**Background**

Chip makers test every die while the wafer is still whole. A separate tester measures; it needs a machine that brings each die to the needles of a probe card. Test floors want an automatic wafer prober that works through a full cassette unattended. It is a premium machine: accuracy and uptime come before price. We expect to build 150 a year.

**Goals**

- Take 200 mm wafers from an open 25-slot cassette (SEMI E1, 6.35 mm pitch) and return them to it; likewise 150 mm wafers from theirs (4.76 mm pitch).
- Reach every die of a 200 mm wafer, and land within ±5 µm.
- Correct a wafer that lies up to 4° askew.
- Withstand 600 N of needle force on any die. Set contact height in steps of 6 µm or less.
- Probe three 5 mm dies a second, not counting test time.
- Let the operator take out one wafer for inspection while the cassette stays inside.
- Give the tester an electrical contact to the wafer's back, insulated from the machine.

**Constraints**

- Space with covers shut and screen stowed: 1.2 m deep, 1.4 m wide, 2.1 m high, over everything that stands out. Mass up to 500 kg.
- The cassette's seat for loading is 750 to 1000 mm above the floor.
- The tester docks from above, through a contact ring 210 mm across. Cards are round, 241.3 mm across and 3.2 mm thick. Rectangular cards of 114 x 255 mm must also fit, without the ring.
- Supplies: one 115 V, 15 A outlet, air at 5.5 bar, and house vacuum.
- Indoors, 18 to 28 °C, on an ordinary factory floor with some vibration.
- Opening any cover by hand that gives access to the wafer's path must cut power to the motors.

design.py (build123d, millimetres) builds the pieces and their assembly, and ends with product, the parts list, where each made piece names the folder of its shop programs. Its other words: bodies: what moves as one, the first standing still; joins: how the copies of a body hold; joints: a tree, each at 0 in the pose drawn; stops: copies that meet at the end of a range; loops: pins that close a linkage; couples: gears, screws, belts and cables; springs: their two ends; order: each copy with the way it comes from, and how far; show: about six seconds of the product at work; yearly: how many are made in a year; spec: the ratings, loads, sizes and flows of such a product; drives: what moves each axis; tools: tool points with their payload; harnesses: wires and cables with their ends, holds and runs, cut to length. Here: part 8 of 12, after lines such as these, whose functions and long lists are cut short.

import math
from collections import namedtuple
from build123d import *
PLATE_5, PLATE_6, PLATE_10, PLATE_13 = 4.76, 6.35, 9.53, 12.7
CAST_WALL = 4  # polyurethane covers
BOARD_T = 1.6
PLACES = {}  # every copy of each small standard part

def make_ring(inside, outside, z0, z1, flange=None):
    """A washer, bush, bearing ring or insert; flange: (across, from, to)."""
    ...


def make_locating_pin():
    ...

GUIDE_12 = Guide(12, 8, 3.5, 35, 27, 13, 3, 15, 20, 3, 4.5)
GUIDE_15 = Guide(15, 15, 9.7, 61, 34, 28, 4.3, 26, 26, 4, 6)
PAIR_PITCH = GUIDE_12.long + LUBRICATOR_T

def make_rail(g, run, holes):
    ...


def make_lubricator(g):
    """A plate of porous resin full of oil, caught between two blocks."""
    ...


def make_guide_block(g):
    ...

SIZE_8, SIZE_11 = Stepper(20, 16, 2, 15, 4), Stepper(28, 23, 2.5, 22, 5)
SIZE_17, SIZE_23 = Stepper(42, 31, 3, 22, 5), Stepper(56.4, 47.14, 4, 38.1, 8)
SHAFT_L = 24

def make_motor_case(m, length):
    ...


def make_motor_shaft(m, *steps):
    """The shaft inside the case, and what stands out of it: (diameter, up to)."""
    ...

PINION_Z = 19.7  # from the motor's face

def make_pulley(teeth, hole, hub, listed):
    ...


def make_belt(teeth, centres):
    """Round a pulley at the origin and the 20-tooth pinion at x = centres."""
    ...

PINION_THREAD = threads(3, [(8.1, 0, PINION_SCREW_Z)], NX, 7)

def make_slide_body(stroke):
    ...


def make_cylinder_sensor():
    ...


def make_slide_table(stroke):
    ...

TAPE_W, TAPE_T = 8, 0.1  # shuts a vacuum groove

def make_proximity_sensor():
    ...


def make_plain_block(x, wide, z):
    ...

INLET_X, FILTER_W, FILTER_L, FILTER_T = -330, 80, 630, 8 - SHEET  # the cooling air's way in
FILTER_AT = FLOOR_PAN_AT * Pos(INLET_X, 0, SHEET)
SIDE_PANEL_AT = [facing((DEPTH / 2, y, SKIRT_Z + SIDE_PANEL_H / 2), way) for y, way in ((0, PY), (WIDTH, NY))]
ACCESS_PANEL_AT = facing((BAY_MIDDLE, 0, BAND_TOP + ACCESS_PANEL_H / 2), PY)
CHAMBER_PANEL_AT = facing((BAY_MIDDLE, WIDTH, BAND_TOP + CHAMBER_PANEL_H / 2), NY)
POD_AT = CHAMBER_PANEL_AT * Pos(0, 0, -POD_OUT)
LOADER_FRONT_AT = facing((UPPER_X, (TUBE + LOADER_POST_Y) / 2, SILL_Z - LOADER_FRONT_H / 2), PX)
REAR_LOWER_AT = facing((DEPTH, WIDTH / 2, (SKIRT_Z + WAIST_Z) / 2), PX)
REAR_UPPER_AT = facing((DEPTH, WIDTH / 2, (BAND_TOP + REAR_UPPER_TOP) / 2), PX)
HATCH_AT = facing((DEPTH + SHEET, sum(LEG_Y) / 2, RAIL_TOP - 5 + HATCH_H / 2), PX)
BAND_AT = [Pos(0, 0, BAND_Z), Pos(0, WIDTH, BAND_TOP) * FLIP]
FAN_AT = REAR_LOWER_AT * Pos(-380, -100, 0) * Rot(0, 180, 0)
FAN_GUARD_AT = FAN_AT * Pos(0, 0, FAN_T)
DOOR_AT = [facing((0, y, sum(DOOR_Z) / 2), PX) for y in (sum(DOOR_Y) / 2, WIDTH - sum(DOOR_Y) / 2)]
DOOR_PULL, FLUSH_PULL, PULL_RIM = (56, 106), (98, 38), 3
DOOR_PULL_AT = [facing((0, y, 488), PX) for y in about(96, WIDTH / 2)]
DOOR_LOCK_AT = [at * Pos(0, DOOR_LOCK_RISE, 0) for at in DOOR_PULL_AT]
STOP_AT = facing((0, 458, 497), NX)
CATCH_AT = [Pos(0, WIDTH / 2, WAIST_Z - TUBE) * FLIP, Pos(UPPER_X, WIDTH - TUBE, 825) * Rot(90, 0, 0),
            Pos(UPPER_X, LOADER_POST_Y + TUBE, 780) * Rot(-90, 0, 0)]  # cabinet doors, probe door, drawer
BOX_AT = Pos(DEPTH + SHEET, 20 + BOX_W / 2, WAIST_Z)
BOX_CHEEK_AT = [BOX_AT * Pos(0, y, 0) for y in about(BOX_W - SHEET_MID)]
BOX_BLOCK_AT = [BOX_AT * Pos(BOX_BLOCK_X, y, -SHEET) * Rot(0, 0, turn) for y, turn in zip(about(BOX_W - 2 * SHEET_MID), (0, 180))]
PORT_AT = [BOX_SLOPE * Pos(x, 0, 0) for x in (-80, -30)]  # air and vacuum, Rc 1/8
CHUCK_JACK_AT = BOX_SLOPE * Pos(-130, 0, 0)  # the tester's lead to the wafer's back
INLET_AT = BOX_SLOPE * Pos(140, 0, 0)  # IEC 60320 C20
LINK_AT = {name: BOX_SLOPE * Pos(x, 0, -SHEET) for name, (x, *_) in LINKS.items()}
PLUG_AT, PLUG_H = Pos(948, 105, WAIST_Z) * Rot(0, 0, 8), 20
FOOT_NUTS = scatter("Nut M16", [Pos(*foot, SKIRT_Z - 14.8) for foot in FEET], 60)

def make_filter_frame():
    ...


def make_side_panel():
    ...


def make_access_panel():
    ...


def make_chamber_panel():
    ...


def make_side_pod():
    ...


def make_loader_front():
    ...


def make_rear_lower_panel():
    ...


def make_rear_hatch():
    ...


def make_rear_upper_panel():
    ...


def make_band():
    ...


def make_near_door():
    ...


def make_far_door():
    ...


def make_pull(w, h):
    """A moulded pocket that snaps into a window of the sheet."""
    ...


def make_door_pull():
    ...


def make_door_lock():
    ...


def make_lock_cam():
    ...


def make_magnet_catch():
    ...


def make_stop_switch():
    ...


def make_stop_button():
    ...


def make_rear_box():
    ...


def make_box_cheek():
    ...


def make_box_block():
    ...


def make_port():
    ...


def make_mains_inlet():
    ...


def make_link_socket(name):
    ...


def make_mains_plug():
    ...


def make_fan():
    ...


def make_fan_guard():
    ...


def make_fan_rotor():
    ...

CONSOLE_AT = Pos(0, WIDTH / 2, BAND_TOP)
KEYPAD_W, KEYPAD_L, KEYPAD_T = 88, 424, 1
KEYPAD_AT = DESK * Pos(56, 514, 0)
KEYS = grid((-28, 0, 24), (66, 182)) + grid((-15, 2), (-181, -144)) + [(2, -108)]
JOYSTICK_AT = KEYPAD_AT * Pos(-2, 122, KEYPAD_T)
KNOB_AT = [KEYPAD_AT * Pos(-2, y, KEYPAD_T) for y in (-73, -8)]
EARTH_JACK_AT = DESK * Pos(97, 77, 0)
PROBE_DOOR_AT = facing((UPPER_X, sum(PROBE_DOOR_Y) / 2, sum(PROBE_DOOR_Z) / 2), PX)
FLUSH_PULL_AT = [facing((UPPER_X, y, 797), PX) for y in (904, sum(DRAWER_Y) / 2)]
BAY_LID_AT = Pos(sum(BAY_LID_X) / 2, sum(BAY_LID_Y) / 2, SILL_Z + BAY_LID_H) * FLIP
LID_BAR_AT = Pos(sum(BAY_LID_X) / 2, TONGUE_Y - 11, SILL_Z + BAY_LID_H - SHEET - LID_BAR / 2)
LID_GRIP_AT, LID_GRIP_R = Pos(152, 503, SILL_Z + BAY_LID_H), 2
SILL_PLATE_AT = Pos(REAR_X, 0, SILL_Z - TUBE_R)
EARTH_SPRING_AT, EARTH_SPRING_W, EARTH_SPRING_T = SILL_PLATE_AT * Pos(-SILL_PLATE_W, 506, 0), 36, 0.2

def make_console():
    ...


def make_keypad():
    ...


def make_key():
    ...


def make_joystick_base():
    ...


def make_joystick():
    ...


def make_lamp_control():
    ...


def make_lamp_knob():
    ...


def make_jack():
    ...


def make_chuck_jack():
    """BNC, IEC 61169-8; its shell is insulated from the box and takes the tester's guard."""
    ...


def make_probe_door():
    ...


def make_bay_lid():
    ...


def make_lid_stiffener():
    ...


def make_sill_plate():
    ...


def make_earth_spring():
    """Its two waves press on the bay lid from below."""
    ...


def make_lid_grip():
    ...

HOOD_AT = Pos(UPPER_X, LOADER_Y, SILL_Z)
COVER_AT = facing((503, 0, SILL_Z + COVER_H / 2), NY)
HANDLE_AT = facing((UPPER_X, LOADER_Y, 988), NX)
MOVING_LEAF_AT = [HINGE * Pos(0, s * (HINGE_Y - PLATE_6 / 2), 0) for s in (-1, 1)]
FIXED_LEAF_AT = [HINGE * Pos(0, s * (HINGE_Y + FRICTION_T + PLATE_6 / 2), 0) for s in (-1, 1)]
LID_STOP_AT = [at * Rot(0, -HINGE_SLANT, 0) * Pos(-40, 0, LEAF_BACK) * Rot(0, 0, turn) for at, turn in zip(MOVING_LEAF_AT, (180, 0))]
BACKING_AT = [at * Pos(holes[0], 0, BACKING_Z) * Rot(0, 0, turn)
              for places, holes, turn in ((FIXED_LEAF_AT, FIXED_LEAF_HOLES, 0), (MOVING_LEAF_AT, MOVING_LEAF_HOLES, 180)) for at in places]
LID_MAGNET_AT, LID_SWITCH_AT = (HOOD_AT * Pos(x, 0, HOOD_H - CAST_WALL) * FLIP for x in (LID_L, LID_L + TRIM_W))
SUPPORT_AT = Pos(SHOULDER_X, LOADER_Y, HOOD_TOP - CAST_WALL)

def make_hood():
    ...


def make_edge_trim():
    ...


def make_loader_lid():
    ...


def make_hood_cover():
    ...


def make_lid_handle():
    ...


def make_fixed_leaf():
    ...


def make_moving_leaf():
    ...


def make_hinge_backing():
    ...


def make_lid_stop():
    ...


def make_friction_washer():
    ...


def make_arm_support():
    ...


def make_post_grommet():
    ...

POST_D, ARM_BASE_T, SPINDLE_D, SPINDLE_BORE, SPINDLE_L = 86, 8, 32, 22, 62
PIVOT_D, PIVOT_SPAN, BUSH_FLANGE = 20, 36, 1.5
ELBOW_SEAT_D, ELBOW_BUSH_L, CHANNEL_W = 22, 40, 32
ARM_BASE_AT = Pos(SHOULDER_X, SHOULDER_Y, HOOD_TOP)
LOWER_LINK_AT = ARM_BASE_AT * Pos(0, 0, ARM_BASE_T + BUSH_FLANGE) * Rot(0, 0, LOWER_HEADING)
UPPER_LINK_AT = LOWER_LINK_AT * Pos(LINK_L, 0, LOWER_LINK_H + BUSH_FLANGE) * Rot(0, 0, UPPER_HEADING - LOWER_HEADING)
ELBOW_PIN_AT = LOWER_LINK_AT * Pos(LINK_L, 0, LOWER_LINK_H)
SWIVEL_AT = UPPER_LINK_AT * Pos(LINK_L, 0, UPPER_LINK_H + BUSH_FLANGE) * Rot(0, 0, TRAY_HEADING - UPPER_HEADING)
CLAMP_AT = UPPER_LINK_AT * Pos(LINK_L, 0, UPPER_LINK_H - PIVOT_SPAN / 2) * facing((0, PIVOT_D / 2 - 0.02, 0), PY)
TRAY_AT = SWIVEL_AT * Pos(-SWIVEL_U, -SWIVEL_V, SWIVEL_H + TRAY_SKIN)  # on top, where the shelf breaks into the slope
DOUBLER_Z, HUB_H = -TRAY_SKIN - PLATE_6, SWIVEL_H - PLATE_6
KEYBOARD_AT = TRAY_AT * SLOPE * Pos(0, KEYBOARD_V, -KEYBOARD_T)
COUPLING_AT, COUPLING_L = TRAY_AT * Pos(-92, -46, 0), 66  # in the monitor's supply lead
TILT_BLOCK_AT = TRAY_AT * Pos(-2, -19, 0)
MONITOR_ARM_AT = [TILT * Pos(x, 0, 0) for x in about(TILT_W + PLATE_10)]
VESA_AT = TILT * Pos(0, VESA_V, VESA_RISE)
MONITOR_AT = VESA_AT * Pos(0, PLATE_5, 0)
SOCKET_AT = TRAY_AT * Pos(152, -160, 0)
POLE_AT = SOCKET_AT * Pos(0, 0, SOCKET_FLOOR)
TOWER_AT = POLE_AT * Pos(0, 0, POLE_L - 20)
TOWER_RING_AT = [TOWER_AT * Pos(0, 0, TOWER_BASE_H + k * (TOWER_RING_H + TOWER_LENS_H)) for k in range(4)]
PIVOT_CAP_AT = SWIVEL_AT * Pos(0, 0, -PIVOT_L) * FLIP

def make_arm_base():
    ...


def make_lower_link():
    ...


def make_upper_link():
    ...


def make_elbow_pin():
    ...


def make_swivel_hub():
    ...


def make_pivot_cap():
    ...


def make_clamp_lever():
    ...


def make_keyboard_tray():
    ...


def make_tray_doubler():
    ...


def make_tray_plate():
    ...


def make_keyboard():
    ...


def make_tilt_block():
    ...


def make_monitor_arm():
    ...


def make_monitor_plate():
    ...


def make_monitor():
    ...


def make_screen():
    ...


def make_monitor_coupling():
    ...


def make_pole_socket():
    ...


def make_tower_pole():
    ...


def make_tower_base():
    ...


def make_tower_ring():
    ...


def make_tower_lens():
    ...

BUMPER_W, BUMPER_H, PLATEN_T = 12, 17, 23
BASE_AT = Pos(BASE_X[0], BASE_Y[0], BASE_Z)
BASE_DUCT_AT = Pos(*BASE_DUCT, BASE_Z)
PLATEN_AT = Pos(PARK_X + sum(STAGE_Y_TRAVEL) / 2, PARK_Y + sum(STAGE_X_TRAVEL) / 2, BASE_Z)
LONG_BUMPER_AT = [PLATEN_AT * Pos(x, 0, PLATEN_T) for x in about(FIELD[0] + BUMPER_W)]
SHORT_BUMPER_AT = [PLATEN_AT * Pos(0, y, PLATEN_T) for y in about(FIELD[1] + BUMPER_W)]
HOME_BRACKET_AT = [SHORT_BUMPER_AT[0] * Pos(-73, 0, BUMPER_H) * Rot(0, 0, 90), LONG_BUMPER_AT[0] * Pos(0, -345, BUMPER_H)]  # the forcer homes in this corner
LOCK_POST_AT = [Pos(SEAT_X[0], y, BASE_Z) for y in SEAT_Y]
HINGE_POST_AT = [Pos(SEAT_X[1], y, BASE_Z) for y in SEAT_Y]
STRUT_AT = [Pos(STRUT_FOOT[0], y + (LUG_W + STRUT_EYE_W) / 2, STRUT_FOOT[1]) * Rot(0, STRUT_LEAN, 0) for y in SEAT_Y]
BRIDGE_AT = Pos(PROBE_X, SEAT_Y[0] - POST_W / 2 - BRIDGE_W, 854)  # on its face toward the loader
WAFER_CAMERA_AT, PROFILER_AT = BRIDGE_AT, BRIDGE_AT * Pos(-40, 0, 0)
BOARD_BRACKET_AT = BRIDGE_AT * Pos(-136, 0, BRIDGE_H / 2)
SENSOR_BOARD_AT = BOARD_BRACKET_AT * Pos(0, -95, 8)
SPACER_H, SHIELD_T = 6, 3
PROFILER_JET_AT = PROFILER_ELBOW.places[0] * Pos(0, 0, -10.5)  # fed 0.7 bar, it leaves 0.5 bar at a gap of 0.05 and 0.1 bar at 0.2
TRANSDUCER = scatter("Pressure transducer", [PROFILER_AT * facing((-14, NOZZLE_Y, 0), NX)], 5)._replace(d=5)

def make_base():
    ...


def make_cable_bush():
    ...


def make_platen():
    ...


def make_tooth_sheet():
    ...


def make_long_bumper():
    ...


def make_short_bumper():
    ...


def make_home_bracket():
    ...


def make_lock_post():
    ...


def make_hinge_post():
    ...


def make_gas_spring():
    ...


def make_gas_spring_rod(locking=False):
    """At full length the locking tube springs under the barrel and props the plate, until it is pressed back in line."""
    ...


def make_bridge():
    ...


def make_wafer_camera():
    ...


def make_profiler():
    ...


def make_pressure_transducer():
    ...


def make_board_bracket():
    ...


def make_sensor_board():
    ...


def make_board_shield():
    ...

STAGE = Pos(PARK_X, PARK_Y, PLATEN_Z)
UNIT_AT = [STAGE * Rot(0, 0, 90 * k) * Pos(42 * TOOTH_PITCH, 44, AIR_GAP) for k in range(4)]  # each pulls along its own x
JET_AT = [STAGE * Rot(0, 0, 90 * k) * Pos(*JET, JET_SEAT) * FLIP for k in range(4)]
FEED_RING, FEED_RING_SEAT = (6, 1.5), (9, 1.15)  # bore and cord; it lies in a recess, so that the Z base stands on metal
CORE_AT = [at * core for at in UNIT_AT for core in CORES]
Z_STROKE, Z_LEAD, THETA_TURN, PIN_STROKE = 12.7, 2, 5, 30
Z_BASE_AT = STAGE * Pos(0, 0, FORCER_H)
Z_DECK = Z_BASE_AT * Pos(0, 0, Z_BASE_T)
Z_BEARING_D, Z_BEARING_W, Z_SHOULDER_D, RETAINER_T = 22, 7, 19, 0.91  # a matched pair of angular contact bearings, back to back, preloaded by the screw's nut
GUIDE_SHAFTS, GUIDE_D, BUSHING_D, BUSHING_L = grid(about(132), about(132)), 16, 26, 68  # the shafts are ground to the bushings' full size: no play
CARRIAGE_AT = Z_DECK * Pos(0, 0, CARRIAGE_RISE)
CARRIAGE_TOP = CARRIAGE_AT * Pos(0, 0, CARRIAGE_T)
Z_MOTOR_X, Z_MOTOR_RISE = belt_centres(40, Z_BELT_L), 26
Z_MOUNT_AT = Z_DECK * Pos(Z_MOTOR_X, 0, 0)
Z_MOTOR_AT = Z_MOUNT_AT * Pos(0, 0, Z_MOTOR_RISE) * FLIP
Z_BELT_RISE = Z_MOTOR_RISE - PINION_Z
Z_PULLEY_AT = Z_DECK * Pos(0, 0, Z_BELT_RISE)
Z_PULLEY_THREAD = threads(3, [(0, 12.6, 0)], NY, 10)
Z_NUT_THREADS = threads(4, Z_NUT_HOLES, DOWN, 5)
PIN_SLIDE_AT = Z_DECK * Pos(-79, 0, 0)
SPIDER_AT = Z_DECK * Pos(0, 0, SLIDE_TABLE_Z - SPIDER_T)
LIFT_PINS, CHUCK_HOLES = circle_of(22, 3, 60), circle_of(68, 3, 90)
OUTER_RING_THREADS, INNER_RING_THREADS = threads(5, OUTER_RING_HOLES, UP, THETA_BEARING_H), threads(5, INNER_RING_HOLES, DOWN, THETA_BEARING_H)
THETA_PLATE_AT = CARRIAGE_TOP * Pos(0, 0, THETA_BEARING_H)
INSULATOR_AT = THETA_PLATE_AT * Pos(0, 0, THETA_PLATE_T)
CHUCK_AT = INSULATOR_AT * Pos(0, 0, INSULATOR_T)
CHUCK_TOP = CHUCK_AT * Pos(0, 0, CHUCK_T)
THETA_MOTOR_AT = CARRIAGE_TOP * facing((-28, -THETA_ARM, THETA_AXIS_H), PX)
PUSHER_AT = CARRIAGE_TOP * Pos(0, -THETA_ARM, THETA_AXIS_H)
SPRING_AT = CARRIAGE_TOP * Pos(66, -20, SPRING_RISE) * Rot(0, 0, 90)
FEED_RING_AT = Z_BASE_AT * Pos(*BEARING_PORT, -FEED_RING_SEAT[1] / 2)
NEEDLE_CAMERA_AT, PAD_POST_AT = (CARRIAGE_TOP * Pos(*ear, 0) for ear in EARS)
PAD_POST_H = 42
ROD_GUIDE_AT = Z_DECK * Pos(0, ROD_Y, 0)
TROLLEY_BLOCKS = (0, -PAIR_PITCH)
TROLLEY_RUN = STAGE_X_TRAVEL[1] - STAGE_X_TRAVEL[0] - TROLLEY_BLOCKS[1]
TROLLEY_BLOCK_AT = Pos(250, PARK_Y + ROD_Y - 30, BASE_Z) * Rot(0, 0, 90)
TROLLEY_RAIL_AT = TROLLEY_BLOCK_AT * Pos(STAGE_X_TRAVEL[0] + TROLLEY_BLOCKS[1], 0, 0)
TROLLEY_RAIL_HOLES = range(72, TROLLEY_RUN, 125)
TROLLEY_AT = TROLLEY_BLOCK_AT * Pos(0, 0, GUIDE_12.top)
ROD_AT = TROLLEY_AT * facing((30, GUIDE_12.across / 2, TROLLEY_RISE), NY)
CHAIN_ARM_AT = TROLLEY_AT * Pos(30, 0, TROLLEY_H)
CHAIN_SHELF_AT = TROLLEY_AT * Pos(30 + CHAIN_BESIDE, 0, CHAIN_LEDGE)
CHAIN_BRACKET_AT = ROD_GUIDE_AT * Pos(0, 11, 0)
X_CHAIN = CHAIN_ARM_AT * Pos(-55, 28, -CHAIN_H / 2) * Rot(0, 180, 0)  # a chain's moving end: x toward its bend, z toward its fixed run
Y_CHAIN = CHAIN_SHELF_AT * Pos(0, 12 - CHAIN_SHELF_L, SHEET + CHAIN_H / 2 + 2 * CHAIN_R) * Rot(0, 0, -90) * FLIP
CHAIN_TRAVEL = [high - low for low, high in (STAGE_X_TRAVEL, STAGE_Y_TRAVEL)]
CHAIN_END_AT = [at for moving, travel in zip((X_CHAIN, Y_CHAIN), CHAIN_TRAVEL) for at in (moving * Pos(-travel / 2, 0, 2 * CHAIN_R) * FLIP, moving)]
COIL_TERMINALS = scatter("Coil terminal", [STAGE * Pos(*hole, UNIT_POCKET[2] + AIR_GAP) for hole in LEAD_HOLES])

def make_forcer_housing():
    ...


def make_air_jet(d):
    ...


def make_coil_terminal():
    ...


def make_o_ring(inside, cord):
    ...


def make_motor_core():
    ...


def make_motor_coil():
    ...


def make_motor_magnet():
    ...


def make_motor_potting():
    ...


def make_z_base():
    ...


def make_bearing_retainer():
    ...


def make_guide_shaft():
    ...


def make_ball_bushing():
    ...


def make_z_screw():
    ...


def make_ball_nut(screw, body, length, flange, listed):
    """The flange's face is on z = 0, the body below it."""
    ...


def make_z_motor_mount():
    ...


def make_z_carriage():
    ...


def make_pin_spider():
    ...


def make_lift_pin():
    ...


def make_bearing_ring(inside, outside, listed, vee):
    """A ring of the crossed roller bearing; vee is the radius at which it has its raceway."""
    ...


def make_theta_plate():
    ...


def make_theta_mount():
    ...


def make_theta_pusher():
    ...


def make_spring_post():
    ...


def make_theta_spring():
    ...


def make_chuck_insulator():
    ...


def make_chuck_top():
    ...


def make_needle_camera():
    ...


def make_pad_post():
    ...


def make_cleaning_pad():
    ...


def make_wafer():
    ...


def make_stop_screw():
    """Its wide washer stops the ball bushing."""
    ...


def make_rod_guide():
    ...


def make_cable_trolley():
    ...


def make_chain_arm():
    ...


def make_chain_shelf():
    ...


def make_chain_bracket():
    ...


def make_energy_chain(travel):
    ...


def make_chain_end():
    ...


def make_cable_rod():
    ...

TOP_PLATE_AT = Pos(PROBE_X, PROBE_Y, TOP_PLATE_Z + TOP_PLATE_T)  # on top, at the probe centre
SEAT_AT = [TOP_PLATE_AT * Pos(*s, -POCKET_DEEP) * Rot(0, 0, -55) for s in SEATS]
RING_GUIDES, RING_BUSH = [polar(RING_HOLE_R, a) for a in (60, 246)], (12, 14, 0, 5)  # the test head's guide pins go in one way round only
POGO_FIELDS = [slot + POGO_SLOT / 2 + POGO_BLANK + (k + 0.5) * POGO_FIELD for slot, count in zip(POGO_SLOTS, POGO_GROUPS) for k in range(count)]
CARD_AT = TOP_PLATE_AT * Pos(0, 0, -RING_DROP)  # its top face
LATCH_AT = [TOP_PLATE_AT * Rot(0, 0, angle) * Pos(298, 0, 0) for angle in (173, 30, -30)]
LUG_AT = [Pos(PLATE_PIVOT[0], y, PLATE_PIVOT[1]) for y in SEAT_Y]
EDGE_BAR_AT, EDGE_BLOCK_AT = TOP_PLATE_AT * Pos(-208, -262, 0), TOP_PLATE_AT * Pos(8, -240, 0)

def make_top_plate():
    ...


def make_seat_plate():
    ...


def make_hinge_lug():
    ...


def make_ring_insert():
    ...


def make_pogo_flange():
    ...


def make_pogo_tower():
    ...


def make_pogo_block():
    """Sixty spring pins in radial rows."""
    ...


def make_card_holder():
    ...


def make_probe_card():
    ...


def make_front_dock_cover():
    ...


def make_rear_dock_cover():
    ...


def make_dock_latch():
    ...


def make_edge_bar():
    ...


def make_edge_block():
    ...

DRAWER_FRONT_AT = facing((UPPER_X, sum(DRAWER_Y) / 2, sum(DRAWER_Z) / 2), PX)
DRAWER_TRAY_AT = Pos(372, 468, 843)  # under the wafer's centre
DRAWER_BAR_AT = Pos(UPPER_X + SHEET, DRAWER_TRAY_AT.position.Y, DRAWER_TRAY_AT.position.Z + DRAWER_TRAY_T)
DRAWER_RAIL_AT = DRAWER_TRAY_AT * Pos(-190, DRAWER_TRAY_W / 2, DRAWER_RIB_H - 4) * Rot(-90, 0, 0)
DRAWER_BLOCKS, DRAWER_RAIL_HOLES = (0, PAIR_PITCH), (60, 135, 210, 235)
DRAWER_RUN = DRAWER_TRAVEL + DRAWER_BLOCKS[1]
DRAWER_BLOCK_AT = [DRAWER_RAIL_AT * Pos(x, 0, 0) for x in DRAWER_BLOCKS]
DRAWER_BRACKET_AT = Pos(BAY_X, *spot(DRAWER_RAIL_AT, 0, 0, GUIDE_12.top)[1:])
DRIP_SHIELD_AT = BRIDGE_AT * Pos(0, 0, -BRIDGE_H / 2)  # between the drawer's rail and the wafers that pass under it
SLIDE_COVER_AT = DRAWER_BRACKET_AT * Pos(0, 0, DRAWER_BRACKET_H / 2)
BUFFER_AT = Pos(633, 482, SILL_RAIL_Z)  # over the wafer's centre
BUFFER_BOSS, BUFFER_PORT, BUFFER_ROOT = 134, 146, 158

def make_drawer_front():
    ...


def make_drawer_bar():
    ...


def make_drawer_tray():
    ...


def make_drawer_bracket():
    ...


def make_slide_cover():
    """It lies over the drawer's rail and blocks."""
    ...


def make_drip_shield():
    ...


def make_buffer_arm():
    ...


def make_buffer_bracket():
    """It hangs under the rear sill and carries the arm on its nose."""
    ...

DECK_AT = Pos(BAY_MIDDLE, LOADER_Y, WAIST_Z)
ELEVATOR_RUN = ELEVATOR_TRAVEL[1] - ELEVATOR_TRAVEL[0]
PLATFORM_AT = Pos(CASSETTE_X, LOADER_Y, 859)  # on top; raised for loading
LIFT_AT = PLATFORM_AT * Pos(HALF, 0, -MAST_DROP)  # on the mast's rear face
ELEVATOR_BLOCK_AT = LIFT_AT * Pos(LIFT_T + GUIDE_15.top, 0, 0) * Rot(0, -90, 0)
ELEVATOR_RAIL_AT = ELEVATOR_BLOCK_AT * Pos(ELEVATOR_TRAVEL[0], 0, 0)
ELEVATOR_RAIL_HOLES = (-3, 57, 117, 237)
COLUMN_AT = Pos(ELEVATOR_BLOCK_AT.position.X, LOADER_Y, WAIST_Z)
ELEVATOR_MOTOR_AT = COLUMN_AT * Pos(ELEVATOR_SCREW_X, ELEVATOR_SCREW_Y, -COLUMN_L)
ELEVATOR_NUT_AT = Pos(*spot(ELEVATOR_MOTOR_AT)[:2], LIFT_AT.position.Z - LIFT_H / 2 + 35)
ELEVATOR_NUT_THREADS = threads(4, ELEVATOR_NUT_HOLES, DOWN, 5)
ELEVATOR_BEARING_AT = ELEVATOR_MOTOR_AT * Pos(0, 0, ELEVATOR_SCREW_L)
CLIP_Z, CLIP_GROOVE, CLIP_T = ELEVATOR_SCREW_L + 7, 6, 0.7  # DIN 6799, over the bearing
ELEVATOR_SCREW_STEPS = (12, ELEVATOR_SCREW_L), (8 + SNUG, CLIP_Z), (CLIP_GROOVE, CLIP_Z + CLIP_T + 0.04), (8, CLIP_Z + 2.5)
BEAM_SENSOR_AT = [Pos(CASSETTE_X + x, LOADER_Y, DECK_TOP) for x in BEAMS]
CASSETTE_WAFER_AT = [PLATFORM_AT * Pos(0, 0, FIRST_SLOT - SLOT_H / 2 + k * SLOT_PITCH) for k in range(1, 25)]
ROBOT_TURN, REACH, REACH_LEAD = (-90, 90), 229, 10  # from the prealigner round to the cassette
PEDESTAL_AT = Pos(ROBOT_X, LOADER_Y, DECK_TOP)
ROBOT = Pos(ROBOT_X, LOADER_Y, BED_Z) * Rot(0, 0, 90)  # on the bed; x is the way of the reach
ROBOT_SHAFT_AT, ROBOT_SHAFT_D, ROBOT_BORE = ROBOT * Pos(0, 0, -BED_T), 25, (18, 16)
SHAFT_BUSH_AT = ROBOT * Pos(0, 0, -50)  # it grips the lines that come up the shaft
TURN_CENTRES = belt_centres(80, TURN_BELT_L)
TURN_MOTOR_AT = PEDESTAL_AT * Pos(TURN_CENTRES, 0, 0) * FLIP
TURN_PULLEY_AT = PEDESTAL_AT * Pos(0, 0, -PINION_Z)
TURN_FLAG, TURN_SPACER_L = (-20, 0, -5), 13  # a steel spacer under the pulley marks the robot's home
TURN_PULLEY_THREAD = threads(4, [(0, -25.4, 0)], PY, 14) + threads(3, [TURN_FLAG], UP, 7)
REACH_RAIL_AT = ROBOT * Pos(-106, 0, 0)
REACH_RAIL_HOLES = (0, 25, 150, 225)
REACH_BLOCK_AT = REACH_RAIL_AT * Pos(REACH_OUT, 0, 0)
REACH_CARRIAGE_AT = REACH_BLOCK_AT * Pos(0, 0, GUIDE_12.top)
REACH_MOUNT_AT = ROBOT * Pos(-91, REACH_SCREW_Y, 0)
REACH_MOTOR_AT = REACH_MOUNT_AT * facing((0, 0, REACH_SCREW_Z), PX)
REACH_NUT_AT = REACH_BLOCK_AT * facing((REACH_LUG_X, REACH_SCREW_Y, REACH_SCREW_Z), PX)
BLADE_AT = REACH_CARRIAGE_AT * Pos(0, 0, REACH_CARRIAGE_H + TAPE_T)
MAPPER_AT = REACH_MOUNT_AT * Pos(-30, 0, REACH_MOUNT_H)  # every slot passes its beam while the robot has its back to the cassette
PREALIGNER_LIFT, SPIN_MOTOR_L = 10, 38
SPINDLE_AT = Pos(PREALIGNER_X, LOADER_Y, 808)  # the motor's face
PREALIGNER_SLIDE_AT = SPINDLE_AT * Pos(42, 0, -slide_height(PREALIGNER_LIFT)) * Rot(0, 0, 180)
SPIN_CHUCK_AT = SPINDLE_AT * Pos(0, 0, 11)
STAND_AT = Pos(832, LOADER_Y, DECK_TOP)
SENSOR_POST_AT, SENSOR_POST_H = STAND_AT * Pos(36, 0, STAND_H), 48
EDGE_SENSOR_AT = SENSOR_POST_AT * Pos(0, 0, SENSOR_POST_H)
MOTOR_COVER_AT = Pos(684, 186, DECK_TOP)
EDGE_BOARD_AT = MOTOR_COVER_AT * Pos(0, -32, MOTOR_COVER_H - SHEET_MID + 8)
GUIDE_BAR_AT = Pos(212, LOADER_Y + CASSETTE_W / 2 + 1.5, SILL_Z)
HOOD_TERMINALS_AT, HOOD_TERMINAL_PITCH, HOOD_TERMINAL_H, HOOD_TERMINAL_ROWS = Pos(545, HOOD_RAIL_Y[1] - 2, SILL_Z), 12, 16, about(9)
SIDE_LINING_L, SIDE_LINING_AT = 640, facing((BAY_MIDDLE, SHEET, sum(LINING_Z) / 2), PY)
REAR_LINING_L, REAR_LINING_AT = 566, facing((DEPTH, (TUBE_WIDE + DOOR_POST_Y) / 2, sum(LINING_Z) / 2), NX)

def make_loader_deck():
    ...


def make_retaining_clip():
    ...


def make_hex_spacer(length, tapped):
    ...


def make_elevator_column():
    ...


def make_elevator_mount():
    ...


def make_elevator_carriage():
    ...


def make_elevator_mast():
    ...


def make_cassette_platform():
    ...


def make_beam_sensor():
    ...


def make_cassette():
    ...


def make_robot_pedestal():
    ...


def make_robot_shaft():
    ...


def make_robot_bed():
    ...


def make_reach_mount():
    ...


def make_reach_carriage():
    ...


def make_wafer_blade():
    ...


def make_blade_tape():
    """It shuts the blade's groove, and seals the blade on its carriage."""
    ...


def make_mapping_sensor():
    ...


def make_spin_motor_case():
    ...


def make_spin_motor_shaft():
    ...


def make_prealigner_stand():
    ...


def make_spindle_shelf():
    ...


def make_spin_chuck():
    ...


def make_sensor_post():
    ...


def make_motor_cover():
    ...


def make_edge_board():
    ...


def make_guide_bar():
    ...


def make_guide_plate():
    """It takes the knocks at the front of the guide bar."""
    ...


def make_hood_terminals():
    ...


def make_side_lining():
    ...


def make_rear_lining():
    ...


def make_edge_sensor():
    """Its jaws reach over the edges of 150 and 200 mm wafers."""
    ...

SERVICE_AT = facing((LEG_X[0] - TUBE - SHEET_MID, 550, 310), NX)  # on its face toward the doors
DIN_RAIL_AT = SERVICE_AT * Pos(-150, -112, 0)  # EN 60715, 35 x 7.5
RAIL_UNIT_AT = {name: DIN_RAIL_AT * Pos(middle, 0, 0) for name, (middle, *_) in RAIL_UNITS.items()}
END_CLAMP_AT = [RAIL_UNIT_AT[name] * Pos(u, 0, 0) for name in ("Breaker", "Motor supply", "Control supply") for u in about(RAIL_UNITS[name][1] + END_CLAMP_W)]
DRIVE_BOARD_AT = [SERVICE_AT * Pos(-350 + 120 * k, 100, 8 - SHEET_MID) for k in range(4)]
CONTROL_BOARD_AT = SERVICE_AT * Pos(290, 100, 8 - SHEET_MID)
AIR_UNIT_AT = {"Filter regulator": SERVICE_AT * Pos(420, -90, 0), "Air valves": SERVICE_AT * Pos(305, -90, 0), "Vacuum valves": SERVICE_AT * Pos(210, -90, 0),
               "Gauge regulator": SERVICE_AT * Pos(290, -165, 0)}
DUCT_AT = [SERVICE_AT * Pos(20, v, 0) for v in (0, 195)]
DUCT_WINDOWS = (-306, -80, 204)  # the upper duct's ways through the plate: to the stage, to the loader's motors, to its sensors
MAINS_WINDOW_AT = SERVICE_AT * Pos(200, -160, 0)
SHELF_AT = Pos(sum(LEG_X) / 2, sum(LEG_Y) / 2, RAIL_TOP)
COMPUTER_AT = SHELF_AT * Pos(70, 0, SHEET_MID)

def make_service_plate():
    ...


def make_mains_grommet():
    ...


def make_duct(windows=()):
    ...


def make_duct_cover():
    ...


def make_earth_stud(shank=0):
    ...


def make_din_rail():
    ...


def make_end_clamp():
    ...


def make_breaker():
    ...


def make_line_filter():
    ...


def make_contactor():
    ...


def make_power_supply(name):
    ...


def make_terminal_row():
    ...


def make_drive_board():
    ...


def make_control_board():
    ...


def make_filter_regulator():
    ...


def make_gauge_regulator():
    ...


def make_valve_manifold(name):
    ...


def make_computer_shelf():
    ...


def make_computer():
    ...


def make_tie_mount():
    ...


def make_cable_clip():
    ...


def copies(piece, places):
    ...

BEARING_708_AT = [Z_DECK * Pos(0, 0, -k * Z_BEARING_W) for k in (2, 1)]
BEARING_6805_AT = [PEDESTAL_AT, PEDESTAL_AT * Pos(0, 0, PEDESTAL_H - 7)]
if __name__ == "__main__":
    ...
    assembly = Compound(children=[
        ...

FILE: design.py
        FILTER_AT * Pos(0, 0, FILTER_T) * make_filter_frame(),  # Filter frame-1
        *copies(make_side_panel(), SIDE_PANEL_AT),  # Side panel
        ACCESS_PANEL_AT * make_access_panel(),  # Access panel-1
        CHAMBER_PANEL_AT * make_chamber_panel(),  # Chamber panel-1
        POD_AT * make_side_pod(),  # Side pod-1
        LOADER_FRONT_AT * make_loader_front(),  # Loader front-1
        REAR_LOWER_AT * make_rear_lower_panel(),  # Rear lower panel-1
        HATCH_AT * make_rear_hatch(),  # Rear hatch-1
        REAR_UPPER_AT * make_rear_upper_panel(),  # Rear upper panel-1
        *copies(make_band(), BAND_AT),  # Band
        DOOR_AT[0] * make_near_door(),  # Near door-1
        DOOR_AT[1] * make_far_door(),  # Far door-1
        *copies(make_door_pull(), DOOR_PULL_AT),  # Door pull
        *copies(make_door_lock(), DOOR_LOCK_AT),  # Door lock
        *copies(make_lock_cam(), DOOR_LOCK_AT),  # Lock cam
        *copies(make_pull(*FLUSH_PULL), FLUSH_PULL_AT),  # Flush pull
        *copies(make_magnet_catch(), CATCH_AT),  # Magnet catch
        STOP_AT * make_stop_switch(),  # Stop switch-1
        STOP_AT * make_stop_button(),  # Stop button-1
        BOX_AT * make_rear_box(),  # Rear box-1
        *copies(make_box_cheek(), BOX_CHEEK_AT),  # Box cheek
        BOX_BLOCK_AT[0] * make_box_block(),  # Box block-1
        *copies(make_port(), PORT_AT),  # Port
        CHUCK_JACK_AT * make_chuck_jack(),  # Chuck jack-1
        INLET_AT * make_mains_inlet(),  # Mains inlet-1
        LINK_AT["IEEE 488 socket"] * make_link_socket("IEEE 488 socket"),  # IEEE 488 socket-1
        LINK_AT["Serial socket"] * make_link_socket("Serial socket"),  # Serial socket-1
        LINK_AT["Network socket"] * make_link_socket("Network socket"),  # Network socket-1
        PLUG_AT * make_mains_plug(),  # Mains plug-1
        FAN_AT * make_fan(),  # Fan-1
        FAN_AT * make_fan_rotor(),  # Fan rotor-1
        FAN_GUARD_AT * make_fan_guard(),  # Fan guard-1

        CONSOLE_AT * make_console(),  # Console-1
        KEYPAD_AT * make_keypad(),  # Keypad-1
        *copies(make_key(), [KEYPAD_AT * Pos(*key, KEYPAD_T) for key in KEYS]),  # Key
        JOYSTICK_AT * make_joystick_base(),  # Joystick base-1
        JOYSTICK_AT * make_joystick(),  # Joystick-1
        *copies(make_lamp_control(), KNOB_AT),  # Lamp control
        *copies(make_lamp_knob(), KNOB_AT),  # Lamp knob
        EARTH_JACK_AT * make_jack(),  # Earth jack-1
        PROBE_DOOR_AT * make_probe_door(),  # Probe door-1
        BAY_LID_AT * make_bay_lid(),  # Bay lid-1
        LID_BAR_AT * make_lid_stiffener(),  # Lid stiffener-1
        LID_GRIP_AT * make_lid_grip(),  # Lid grip-1
        EARTH_SPRING_AT * make_earth_spring(),  # Earth spring-1

        HOOD_AT * make_hood(),  # Hood-1
        HOOD_AT * make_edge_trim(),  # Edge trim-1
        HOOD_AT * make_loader_lid(),  # Loader lid-1
        COVER_AT * make_hood_cover(),  # Hood cover-1
        HANDLE_AT * make_lid_handle(),  # Lid handle-1
        *copies(make_fixed_leaf(), FIXED_LEAF_AT),  # Fixed leaf
        *copies(make_moving_leaf(), MOVING_LEAF_AT),  # Moving leaf
        *copies(make_hinge_backing(), BACKING_AT),  # Hinge backing
        *copies(make_lid_stop(), LID_STOP_AT),  # Lid stop
        *copies(make_friction_washer(), PLACES["Friction washer"]),  # Friction washer
        LID_SWITCH_AT * make_plain_block((1, 29), 12, (0, 7)),  # Lid switch-1
        LID_MAGNET_AT * make_plain_block((-16, -4), 12, (0, 5)),  # Lid magnet-1
        SUPPORT_AT * make_arm_support(),  # Arm support-1
        ARM_BASE_AT * Pos(0, 0, -CAST_WALL) * make_post_grommet(),  # Post grommet-1

        ARM_BASE_AT * make_arm_base(),  # Arm base-1
        LOWER_LINK_AT * make_ring(SPINDLE_D, SPINDLE_D + 6, 0, 60, (46, -BUSH_FLANGE, 0)),  # Shoulder bush-1
        LOWER_LINK_AT * make_lower_link(),  # Lower link-1
        UPPER_LINK_AT * make_upper_link(),  # Upper link-1
        ELBOW_PIN_AT * make_elbow_pin(),  # Elbow pin-1
        UPPER_LINK_AT * make_ring(PIVOT_D, PIVOT_D + 4, 0, ELBOW_BUSH_L, (32, -BUSH_FLANGE, 0)),  # Elbow bush-1
        SWIVEL_AT * make_swivel_hub(),  # Swivel hub-1
        *copies(make_ring(PIVOT_D, PIVOT_D + 4, -10, 0, (32, 0, BUSH_FLANGE)), PLACES["Pivot bush"]),  # Pivot bush
        PIVOT_CAP_AT * make_pivot_cap(),  # Pivot cap-1
        CLAMP_AT * make_clamp_lever(),  # Clamp lever-1
        TRAY_AT * make_keyboard_tray(),  # Keyboard tray-1
        TRAY_AT * Pos(0, 0, DOUBLER_Z) * make_tray_doubler(),  # Tray doubler-1
        KEYBOARD_AT * make_tray_plate(),  # Tray plate-1
        KEYBOARD_AT * make_keyboard(),  # Keyboard-1
        TILT_BLOCK_AT * make_tilt_block(),  # Tilt block-1
        *copies(make_monitor_arm(), MONITOR_ARM_AT),  # Monitor arm
        VESA_AT * make_monitor_plate(),  # Monitor plate-1
        MONITOR_AT * make_monitor(),  # Monitor-1
        MONITOR_AT * make_screen(),  # Screen-1
        COUPLING_AT * make_monitor_coupling(),  # Monitor coupling-1
        SOCKET_AT * make_pole_socket(),  # Pole socket-1
        POLE_AT * make_tower_pole(),  # Tower pole-1
        TOWER_AT * make_tower_base(),  # Tower base-1
        *copies(make_tower_ring(), TOWER_RING_AT),  # Tower ring
        TOWER_RING_AT[0] * make_tower_lens(),  # Green lens-1
        TOWER_RING_AT[1] * make_tower_lens(),  # Amber lens-1
        TOWER_RING_AT[2] * make_tower_lens(),  # Blue lens-1

        BASE_AT * make_base(),  # Base-1
        PLATEN_AT * make_platen(),  # Platen-1
        PLATEN_AT * Pos(0, 0, PLATEN_T) * make_tooth_sheet(),  # Tooth sheet-1
        BASE_DUCT_AT * make_cable_bush(),  # Cable bush-1
        *copies(make_long_bumper(), LONG_BUMPER_AT),  # Long bumper
        *copies(make_short_bumper(), SHORT_BUMPER_AT),  # Short bumper
        *copies(make_home_bracket(), HOME_BRACKET_AT),  # Home bracket
        *copies(make_lock_post(), LOCK_POST_AT),  # Lock post
        *copies(make_hinge_post(), HINGE_POST_AT),  # Hinge post
        STRUT_AT[0] * make_gas_spring(),  # Locking gas spring-1
        STRUT_AT[0] * make_gas_spring_rod(locking=True),  # Locking gas spring rod-1
        STRUT_AT[1] * make_gas_spring(),  # Gas spring-1
        STRUT_AT[1] * make_gas_spring_rod(),  # Gas spring rod-1
        BRIDGE_AT * make_bridge(),  # Bridge-1
        WAFER_CAMERA_AT * make_wafer_camera(),  # Wafer camera-1
        PROFILER_AT * make_profiler(),  # Profiler-1
        TRANSDUCER.places[0] * make_pressure_transducer(),  # Pressure transducer-1
        BOARD_BRACKET_AT * make_board_bracket(),  # Board bracket-1
        SENSOR_BOARD_AT * make_sensor_board(),  # Sensor board-1
        SENSOR_BOARD_AT * Pos(0, 0, BOARD_T + SPACER_H) * make_board_shield(),  # Board shield-1

        TROLLEY_RAIL_AT * make_rail(GUIDE_12, TROLLEY_RUN, TROLLEY_RAIL_HOLES),  # Trolley rail-1
        *copies(make_guide_block(GUIDE_12), [TROLLEY_BLOCK_AT * Pos(x, 0, 0) for x in TROLLEY_BLOCKS]),  # Trolley block
        TROLLEY_BLOCK_AT * Pos(-PAIR_PITCH / 2, 0, 0) * make_lubricator(GUIDE_12),  # Trolley lubricator-1
        TROLLEY_AT * make_cable_trolley(),  # Cable trolley-1
        ROD_AT * make_cable_rod(),  # Cable rod-1
        ROD_GUIDE_AT * make_rod_guide(),  # Rod guide-1
        CHAIN_ARM_AT * make_chain_arm(),  # Chain arm-1
        CHAIN_SHELF_AT * make_chain_shelf(),  # Chain shelf-1
        CHAIN_BRACKET_AT * make_chain_bracket(),  # Chain bracket-1
        X_CHAIN * make_energy_chain(CHAIN_TRAVEL[0]),  # X energy chain-1
        Y_CHAIN * make_energy_chain(CHAIN_TRAVEL[1]),  # Y energy chain-1
        *copies(make_chain_end(), CHAIN_END_AT),  # Chain end
        STAGE * make_forcer_housing(),  # Forcer housing-1
        *copies(make_motor_core(), CORE_AT),  # Motor core
        *copies(make_motor_coil(), CORE_AT),  # Motor coil
        *copies(make_motor_magnet(), UNIT_AT),  # Motor magnet
        *copies(make_motor_potting(), UNIT_AT),  # Motor potting
        *copies(make_coil_terminal(), COIL_TERMINALS.places),  # Coil terminal
        *copies(make_air_jet(0.2), JET_AT),  # Air jet
        PROFILER_JET_AT * make_air_jet(0.8),  # Gauge jet-1
        FEED_RING_AT * make_o_ring(*FEED_RING),  # Feed O-ring-1
        Z_BASE_AT * make_z_base(),  # Z base-1
        Z_DECK * make_bearing_retainer(),  # Bearing retainer-1
        *copies(make_guide_shaft(), [Z_DECK * Pos(*s, 0) for s in GUIDE_SHAFTS]),  # Guide shaft
        *copies(make_ball_bushing(), [CARRIAGE_TOP * Pos(*s, 0) for s in GUIDE_SHAFTS]),  # Ball bushing
        *copies(make_stop_screw(), PLACES["Stop screw M5x12"]),  # Stop screw M5x12
        *copies(make_ring(8, 12.5, 0, Z_BEARING_W), BEARING_708_AT),  # Inner ring 708
        *copies(make_ring(12.56, Z_BEARING_D, 0, Z_BEARING_W), BEARING_708_AT),  # Outer ring 708
        ELEVATOR_BEARING_AT * make_ring(8, 12.5, 0, 7),  # Inner ring 608-1
        ELEVATOR_BEARING_AT * make_ring(12.56, 22, 0, 7),  # Outer ring 608-1
        Z_DECK * make_z_screw(),  # Z screw-1
        CARRIAGE_AT * make_ball_nut(10, 18, 28, 35, Z_NUT_THREADS),  # Z nut-1
        Z_PULLEY_AT * make_pulley(40, 8, (12, -Z_BELT_RISE, 0), Z_PULLEY_THREAD),  # Z pulley-1
        Z_PULLEY_AT * make_belt(40, Z_MOTOR_X),  # Z belt-1
        *copies(make_pulley(20, SIZE_17.shaft, (16, -11, -4), PINION_THREAD), [at * Pos(0, 0, PINION_Z) for at in (Z_MOTOR_AT, TURN_MOTOR_AT)]),  # Pinion
        Z_MOUNT_AT * make_z_motor_mount(),  # Z motor mount-1
        Z_MOTOR_AT * make_motor_case(SIZE_17, 34),  # Z motor case-1
        Z_MOTOR_AT * make_motor_shaft(SIZE_17, (SIZE_17.shaft, SHAFT_L)),  # Z motor shaft-1
        CARRIAGE_AT * make_z_carriage(),  # Z carriage-1
        PIN_SLIDE_AT * make_slide_body(PIN_STROKE),  # Pin cylinder-1
        PIN_SLIDE_AT * make_slide_table(PIN_STROKE),  # Pin cylinder table-1
        SPIDER_AT * make_pin_spider(),  # Pin spider-1
        *copies(make_lift_pin(), [SPIDER_AT * Pos(*pin, 0) for pin in LIFT_PINS]),  # Lift pin
        CARRIAGE_TOP * make_bearing_ring(85.06, 120, OUTER_RING_THREADS, 42.55),  # Theta outer ring-1
        CARRIAGE_TOP * make_bearing_ring(55, 85, INNER_RING_THREADS, 42.5),  # Theta inner ring-1
        THETA_PLATE_AT * make_theta_plate(),  # Theta plate-1

        THETA_MOTOR_AT * make_theta_mount(),  # Theta mount-1
        THETA_MOTOR_AT * make_motor_case(SIZE_8, 28),  # Theta motor case-1
        THETA_MOTOR_AT * make_motor_shaft(SIZE_8, (SIZE_8.shaft, 18), (3, 25)),  # Theta motor rod-1
        PUSHER_AT * make_theta_pusher(),  # Theta pusher-1
        SPRING_AT * make_theta_spring(),  # Theta spring-1
        *copies(make_spring_post(), PLACES["Spring post"]),  # Spring post
        *copies(make_ring(4.1, 5.6, -6, 0, (10, -1, 0)), PLACES["Insulating bush"]),  # Insulating bush
        INSULATOR_AT * make_chuck_insulator(),  # Chuck insulator-1
        CHUCK_AT * make_chuck_top(),  # Chuck top-1
        NEEDLE_CAMERA_AT * make_needle_camera(),  # Needle camera-1
        PAD_POST_AT * make_pad_post(),  # Pad post-1
        PAD_POST_AT * Pos(0, 0, PAD_POST_H) * make_cleaning_pad(),  # Cleaning pad-1
        *copies(make_wafer(), [CHUCK_TOP, *CASSETTE_WAFER_AT]),  # Wafer

        TOP_PLATE_AT * make_top_plate(),  # Top plate-1
        *copies(make_seat_plate(), SEAT_AT),  # Seat plate
        *copies(make_hinge_lug(), LUG_AT),  # Hinge lug
        TOP_PLATE_AT * make_ring_insert(),  # Ring insert-1
        *copies(make_ring(*RING_BUSH), [TOP_PLATE_AT * Pos(*at) for at in RING_GUIDES]),  # Guide bush
        TOP_PLATE_AT * make_pogo_flange(),  # Pogo flange-1
        TOP_PLATE_AT * make_pogo_tower(),  # Pogo tower-1
        *copies(make_pogo_block(), [TOP_PLATE_AT * Rot(0, 0, field) for field in POGO_FIELDS]),  # Pogo block
        CARD_AT * make_card_holder(),  # Card holder-1
        CARD_AT * make_probe_card(),  # Probe card-1
        TOP_PLATE_AT * make_front_dock_cover(),  # Front dock cover-1
        TOP_PLATE_AT * make_rear_dock_cover(),  # Rear dock cover-1
        *copies(make_dock_latch(), LATCH_AT),  # Dock latch
        EDGE_BAR_AT * make_edge_bar(),  # Edge bar-1
        EDGE_BLOCK_AT * make_edge_block(),  # Edge block-1

        DRAWER_FRONT_AT * make_drawer_front(),  # Drawer front-1
        DRAWER_BAR_AT * make_drawer_bar(),  # Drawer bar-1
        DRAWER_TRAY_AT * make_drawer_tray(),  # Drawer tray-1
        DRAWER_RAIL_AT * make_rail(GUIDE_12, DRAWER_RUN, DRAWER_RAIL_HOLES),  # Drawer rail-1
        *copies(make_guide_block(GUIDE_12), DRAWER_BLOCK_AT),  # Drawer block
        DRAWER_RAIL_AT * Pos(PAIR_PITCH / 2, 0, 0) * make_lubricator(GUIDE_12),  # Drawer lubricator-1
        DRAWER_BRACKET_AT * make_drawer_bracket(),  # Drawer bracket-1
        DRIP_SHIELD_AT * make_drip_shield(),  # Drip shield-1
        BUFFER_AT * make_buffer_arm(),  # Buffer arm-1
        BUFFER_AT * Pos(0, 0, -PLATE_6) * make_plain_block((-5, BUFFER_PORT + 6), TAPE_W, (-TAPE_T, 0)),  # Buffer tape-1
        BUFFER_AT * make_buffer_bracket(),  # Buffer bracket-1
        SLIDE_COVER_AT * make_slide_cover(),  # Slide cover-1
        SILL_PLATE_AT * make_sill_plate(),  # Sill plate-1

        DECK_AT * make_loader_deck(),  # Loader deck-1
        COLUMN_AT * make_elevator_column(),  # Elevator column-1
        ELEVATOR_RAIL_AT * make_rail(GUIDE_15, ELEVATOR_RUN, ELEVATOR_RAIL_HOLES),  # Elevator rail-1
        ELEVATOR_BLOCK_AT * make_guide_block(GUIDE_15),  # Elevator block-1
        ELEVATOR_MOTOR_AT * make_elevator_mount(),  # Elevator mount-1
        ELEVATOR_MOTOR_AT * make_motor_case(SIZE_23, 82),  # Elevator motor case-1
        ELEVATOR_MOTOR_AT * make_motor_shaft(SIZE_23, *ELEVATOR_SCREW_STEPS),  # Elevator screw-1
        ELEVATOR_MOTOR_AT * Pos(0, 0, CLIP_Z) * make_retaining_clip(),  # Retaining clip-1
        ELEVATOR_NUT_AT * make_ball_nut(12, 22, 35, 37, ELEVATOR_NUT_THREADS),  # Elevator nut-1
        LIFT_AT * make_elevator_carriage(),  # Elevator carriage-1
        LIFT_AT * make_elevator_mast(),  # Elevator mast-1
        PLATFORM_AT * make_cassette_platform(),  # Cassette platform-1
        *copies(make_locating_pin(), PLACES["Locating pin"]),  # Locating pin
        *copies(make_beam_sensor(), BEAM_SENSOR_AT),  # Beam sensor
        *copies(make_cylinder_sensor(), PLACES["Cylinder sensor"]),  # Cylinder sensor
        PLATFORM_AT * make_cassette(),  # Cassette-1
        PEDESTAL_AT * make_robot_pedestal(),  # Robot pedestal-1
        *copies(make_ring(25, 28.8, 0, 7), BEARING_6805_AT),  # Inner ring 6805
        *copies(make_ring(28.86, 37, 0, 7), BEARING_6805_AT),  # Outer ring 6805
        ROBOT_SHAFT_AT * make_robot_shaft(),  # Robot shaft-1
        SHAFT_BUSH_AT * make_ring(9, ROBOT_BORE[0] + 0.1, -5, 5),  # Shaft bush-1
        TURN_PULLEY_AT * make_pulley(80, 25, (28.4, 0, PINION_Z), TURN_PULLEY_THREAD),  # Turn pulley-1
        TURN_PULLEY_AT * make_belt(80, TURN_CENTRES),  # Turn belt-1
        TURN_MOTOR_AT * make_motor_case(SIZE_17, 60),  # Turn motor case-1
        TURN_MOTOR_AT * make_motor_shaft(SIZE_17, (SIZE_17.shaft, SHAFT_L)),  # Turn motor shaft-1
        ROBOT * make_robot_bed(),  # Robot bed-1
        REACH_RAIL_AT * make_rail(GUIDE_12, REACH, REACH_RAIL_HOLES),  # Reach rail-1
        REACH_BLOCK_AT * make_guide_block(GUIDE_12),  # Reach block-1
        REACH_MOUNT_AT * make_reach_mount(),  # Reach mount-1
        REACH_MOTOR_AT * make_motor_case(SIZE_11, 42),  # Reach motor case-1
        REACH_MOTOR_AT * make_motor_shaft(SIZE_11, (6, REACH + 23)),  # Reach screw-1
        REACH_NUT_AT * make_ring(6.06, 10, 0, 8, (14, -5, 0)),  # Reach nut-1
        REACH_CARRIAGE_AT * make_reach_carriage(),  # Reach carriage-1
        BLADE_AT * make_wafer_blade(),  # Wafer blade-1
        BLADE_AT * make_blade_tape(),  # Blade tape-1
        MAPPER_AT * make_mapping_sensor(),  # Mapping sensor-1
        STAND_AT * make_prealigner_stand(),  # Prealigner stand-1
        PREALIGNER_SLIDE_AT * make_slide_body(PREALIGNER_LIFT),  # Prealigner cylinder-1
        PREALIGNER_SLIDE_AT * make_slide_table(PREALIGNER_LIFT),  # Prealigner cylinder table-1
        SPINDLE_AT * make_spindle_shelf(),  # Spindle shelf-1
        SPINDLE_AT * make_spin_motor_case(),  # Spin motor case-1
        SPINDLE_AT * make_spin_motor_shaft(),  # Spin motor shaft-1
        SPIN_CHUCK_AT * make_spin_chuck(),  # Spin chuck-1
        SENSOR_POST_AT * make_sensor_post(),  # Sensor post-1
        EDGE_SENSOR_AT * make_edge_sensor(),  # Edge sensor-1
        MOTOR_COVER_AT * make_motor_cover(),  # Motor cover-1
        EDGE_BOARD_AT * make_edge_board(),  # Edge board-1
        GUIDE_BAR_AT * make_guide_bar(),  # Guide bar-1
        GUIDE_BAR_AT * make_guide_plate(),  # Guide plate-1
        HOOD_TERMINALS_AT * make_hood_terminals(),  # Hood terminals-1
        SIDE_LINING_AT * make_side_lining(),  # Side lining-1
        REAR_LINING_AT * make_rear_lining(),  # Rear lining-1

        SERVICE_AT * make_service_plate(),  # Service plate-1
        DIN_RAIL_AT * make_din_rail(),  # DIN rail-1
        RAIL_UNIT_AT["Breaker"] * make_breaker(),  # Breaker-1
        RAIL_UNIT_AT["Line filter"] * make_line_filter(),  # Line filter-1
        RAIL_UNIT_AT["Contactor"] * make_contactor(),  # Contactor-1
        RAIL_UNIT_AT["Motor supply"] * make_power_supply("Motor supply"),  # Motor supply-1
        RAIL_UNIT_AT["Control supply"] * make_power_supply("Control supply"),  # Control supply-1
        RAIL_UNIT_AT["Terminal row"] * make_terminal_row(),  # Terminal row-1
        *copies(make_end_clamp(), END_CLAMP_AT),  # End clamp
        *copies(make_drive_board(), DRIVE_BOARD_AT),  # Drive board
        CONTROL_BOARD_AT * make_control_board(),  # Control board-1
        AIR_UNIT_AT["Filter regulator"] * make_filter_regulator(),  # Filter regulator-1
        AIR_UNIT_AT["Gauge regulator"] * make_gauge_regulator(),  # Gauge regulator-1
        AIR_UNIT_AT["Air valves"] * make_valve_manifold("Air valves"),  # Air valves-1
        AIR_UNIT_AT["Vacuum valves"] * make_valve_manifold("Vacuum valves"),  # Vacuum valves-1
        DUCT_AT[0] * make_duct(),  # Lower duct-1
        DUCT_AT[1] * make_duct(DUCT_WINDOWS),  # Upper duct-1
        *copies(make_duct_cover(), DUCT_AT),  # Duct cover
        MAINS_WINDOW_AT * make_mains_grommet(),  # Mains grommet-1
        *copies(make_earth_stud(), PLACES["Earth stud"]),  # Earth stud
        *copies(make_earth_stud(6), PLACES["Threaded earth stud"]),  # Threaded earth stud
        *copies(make_tie_mount(), PLACES["Tie mount"]),  # Tie mount
        *copies(make_cable_clip(), PLACES["Cable clip"]),  # Cable clip
        SHELF_AT * make_computer_shelf(),  # Computer shelf-1
        COMPUTER_AT * make_computer(),  # Computer-1
        *copies(make_proximity_sensor(), PLACES["Proximity sensor"]),  # Proximity sensor
        *copies(make_hex_spacer(TURN_SPACER_L, 7), PLACES["Hex spacer"]),  # Hex spacer
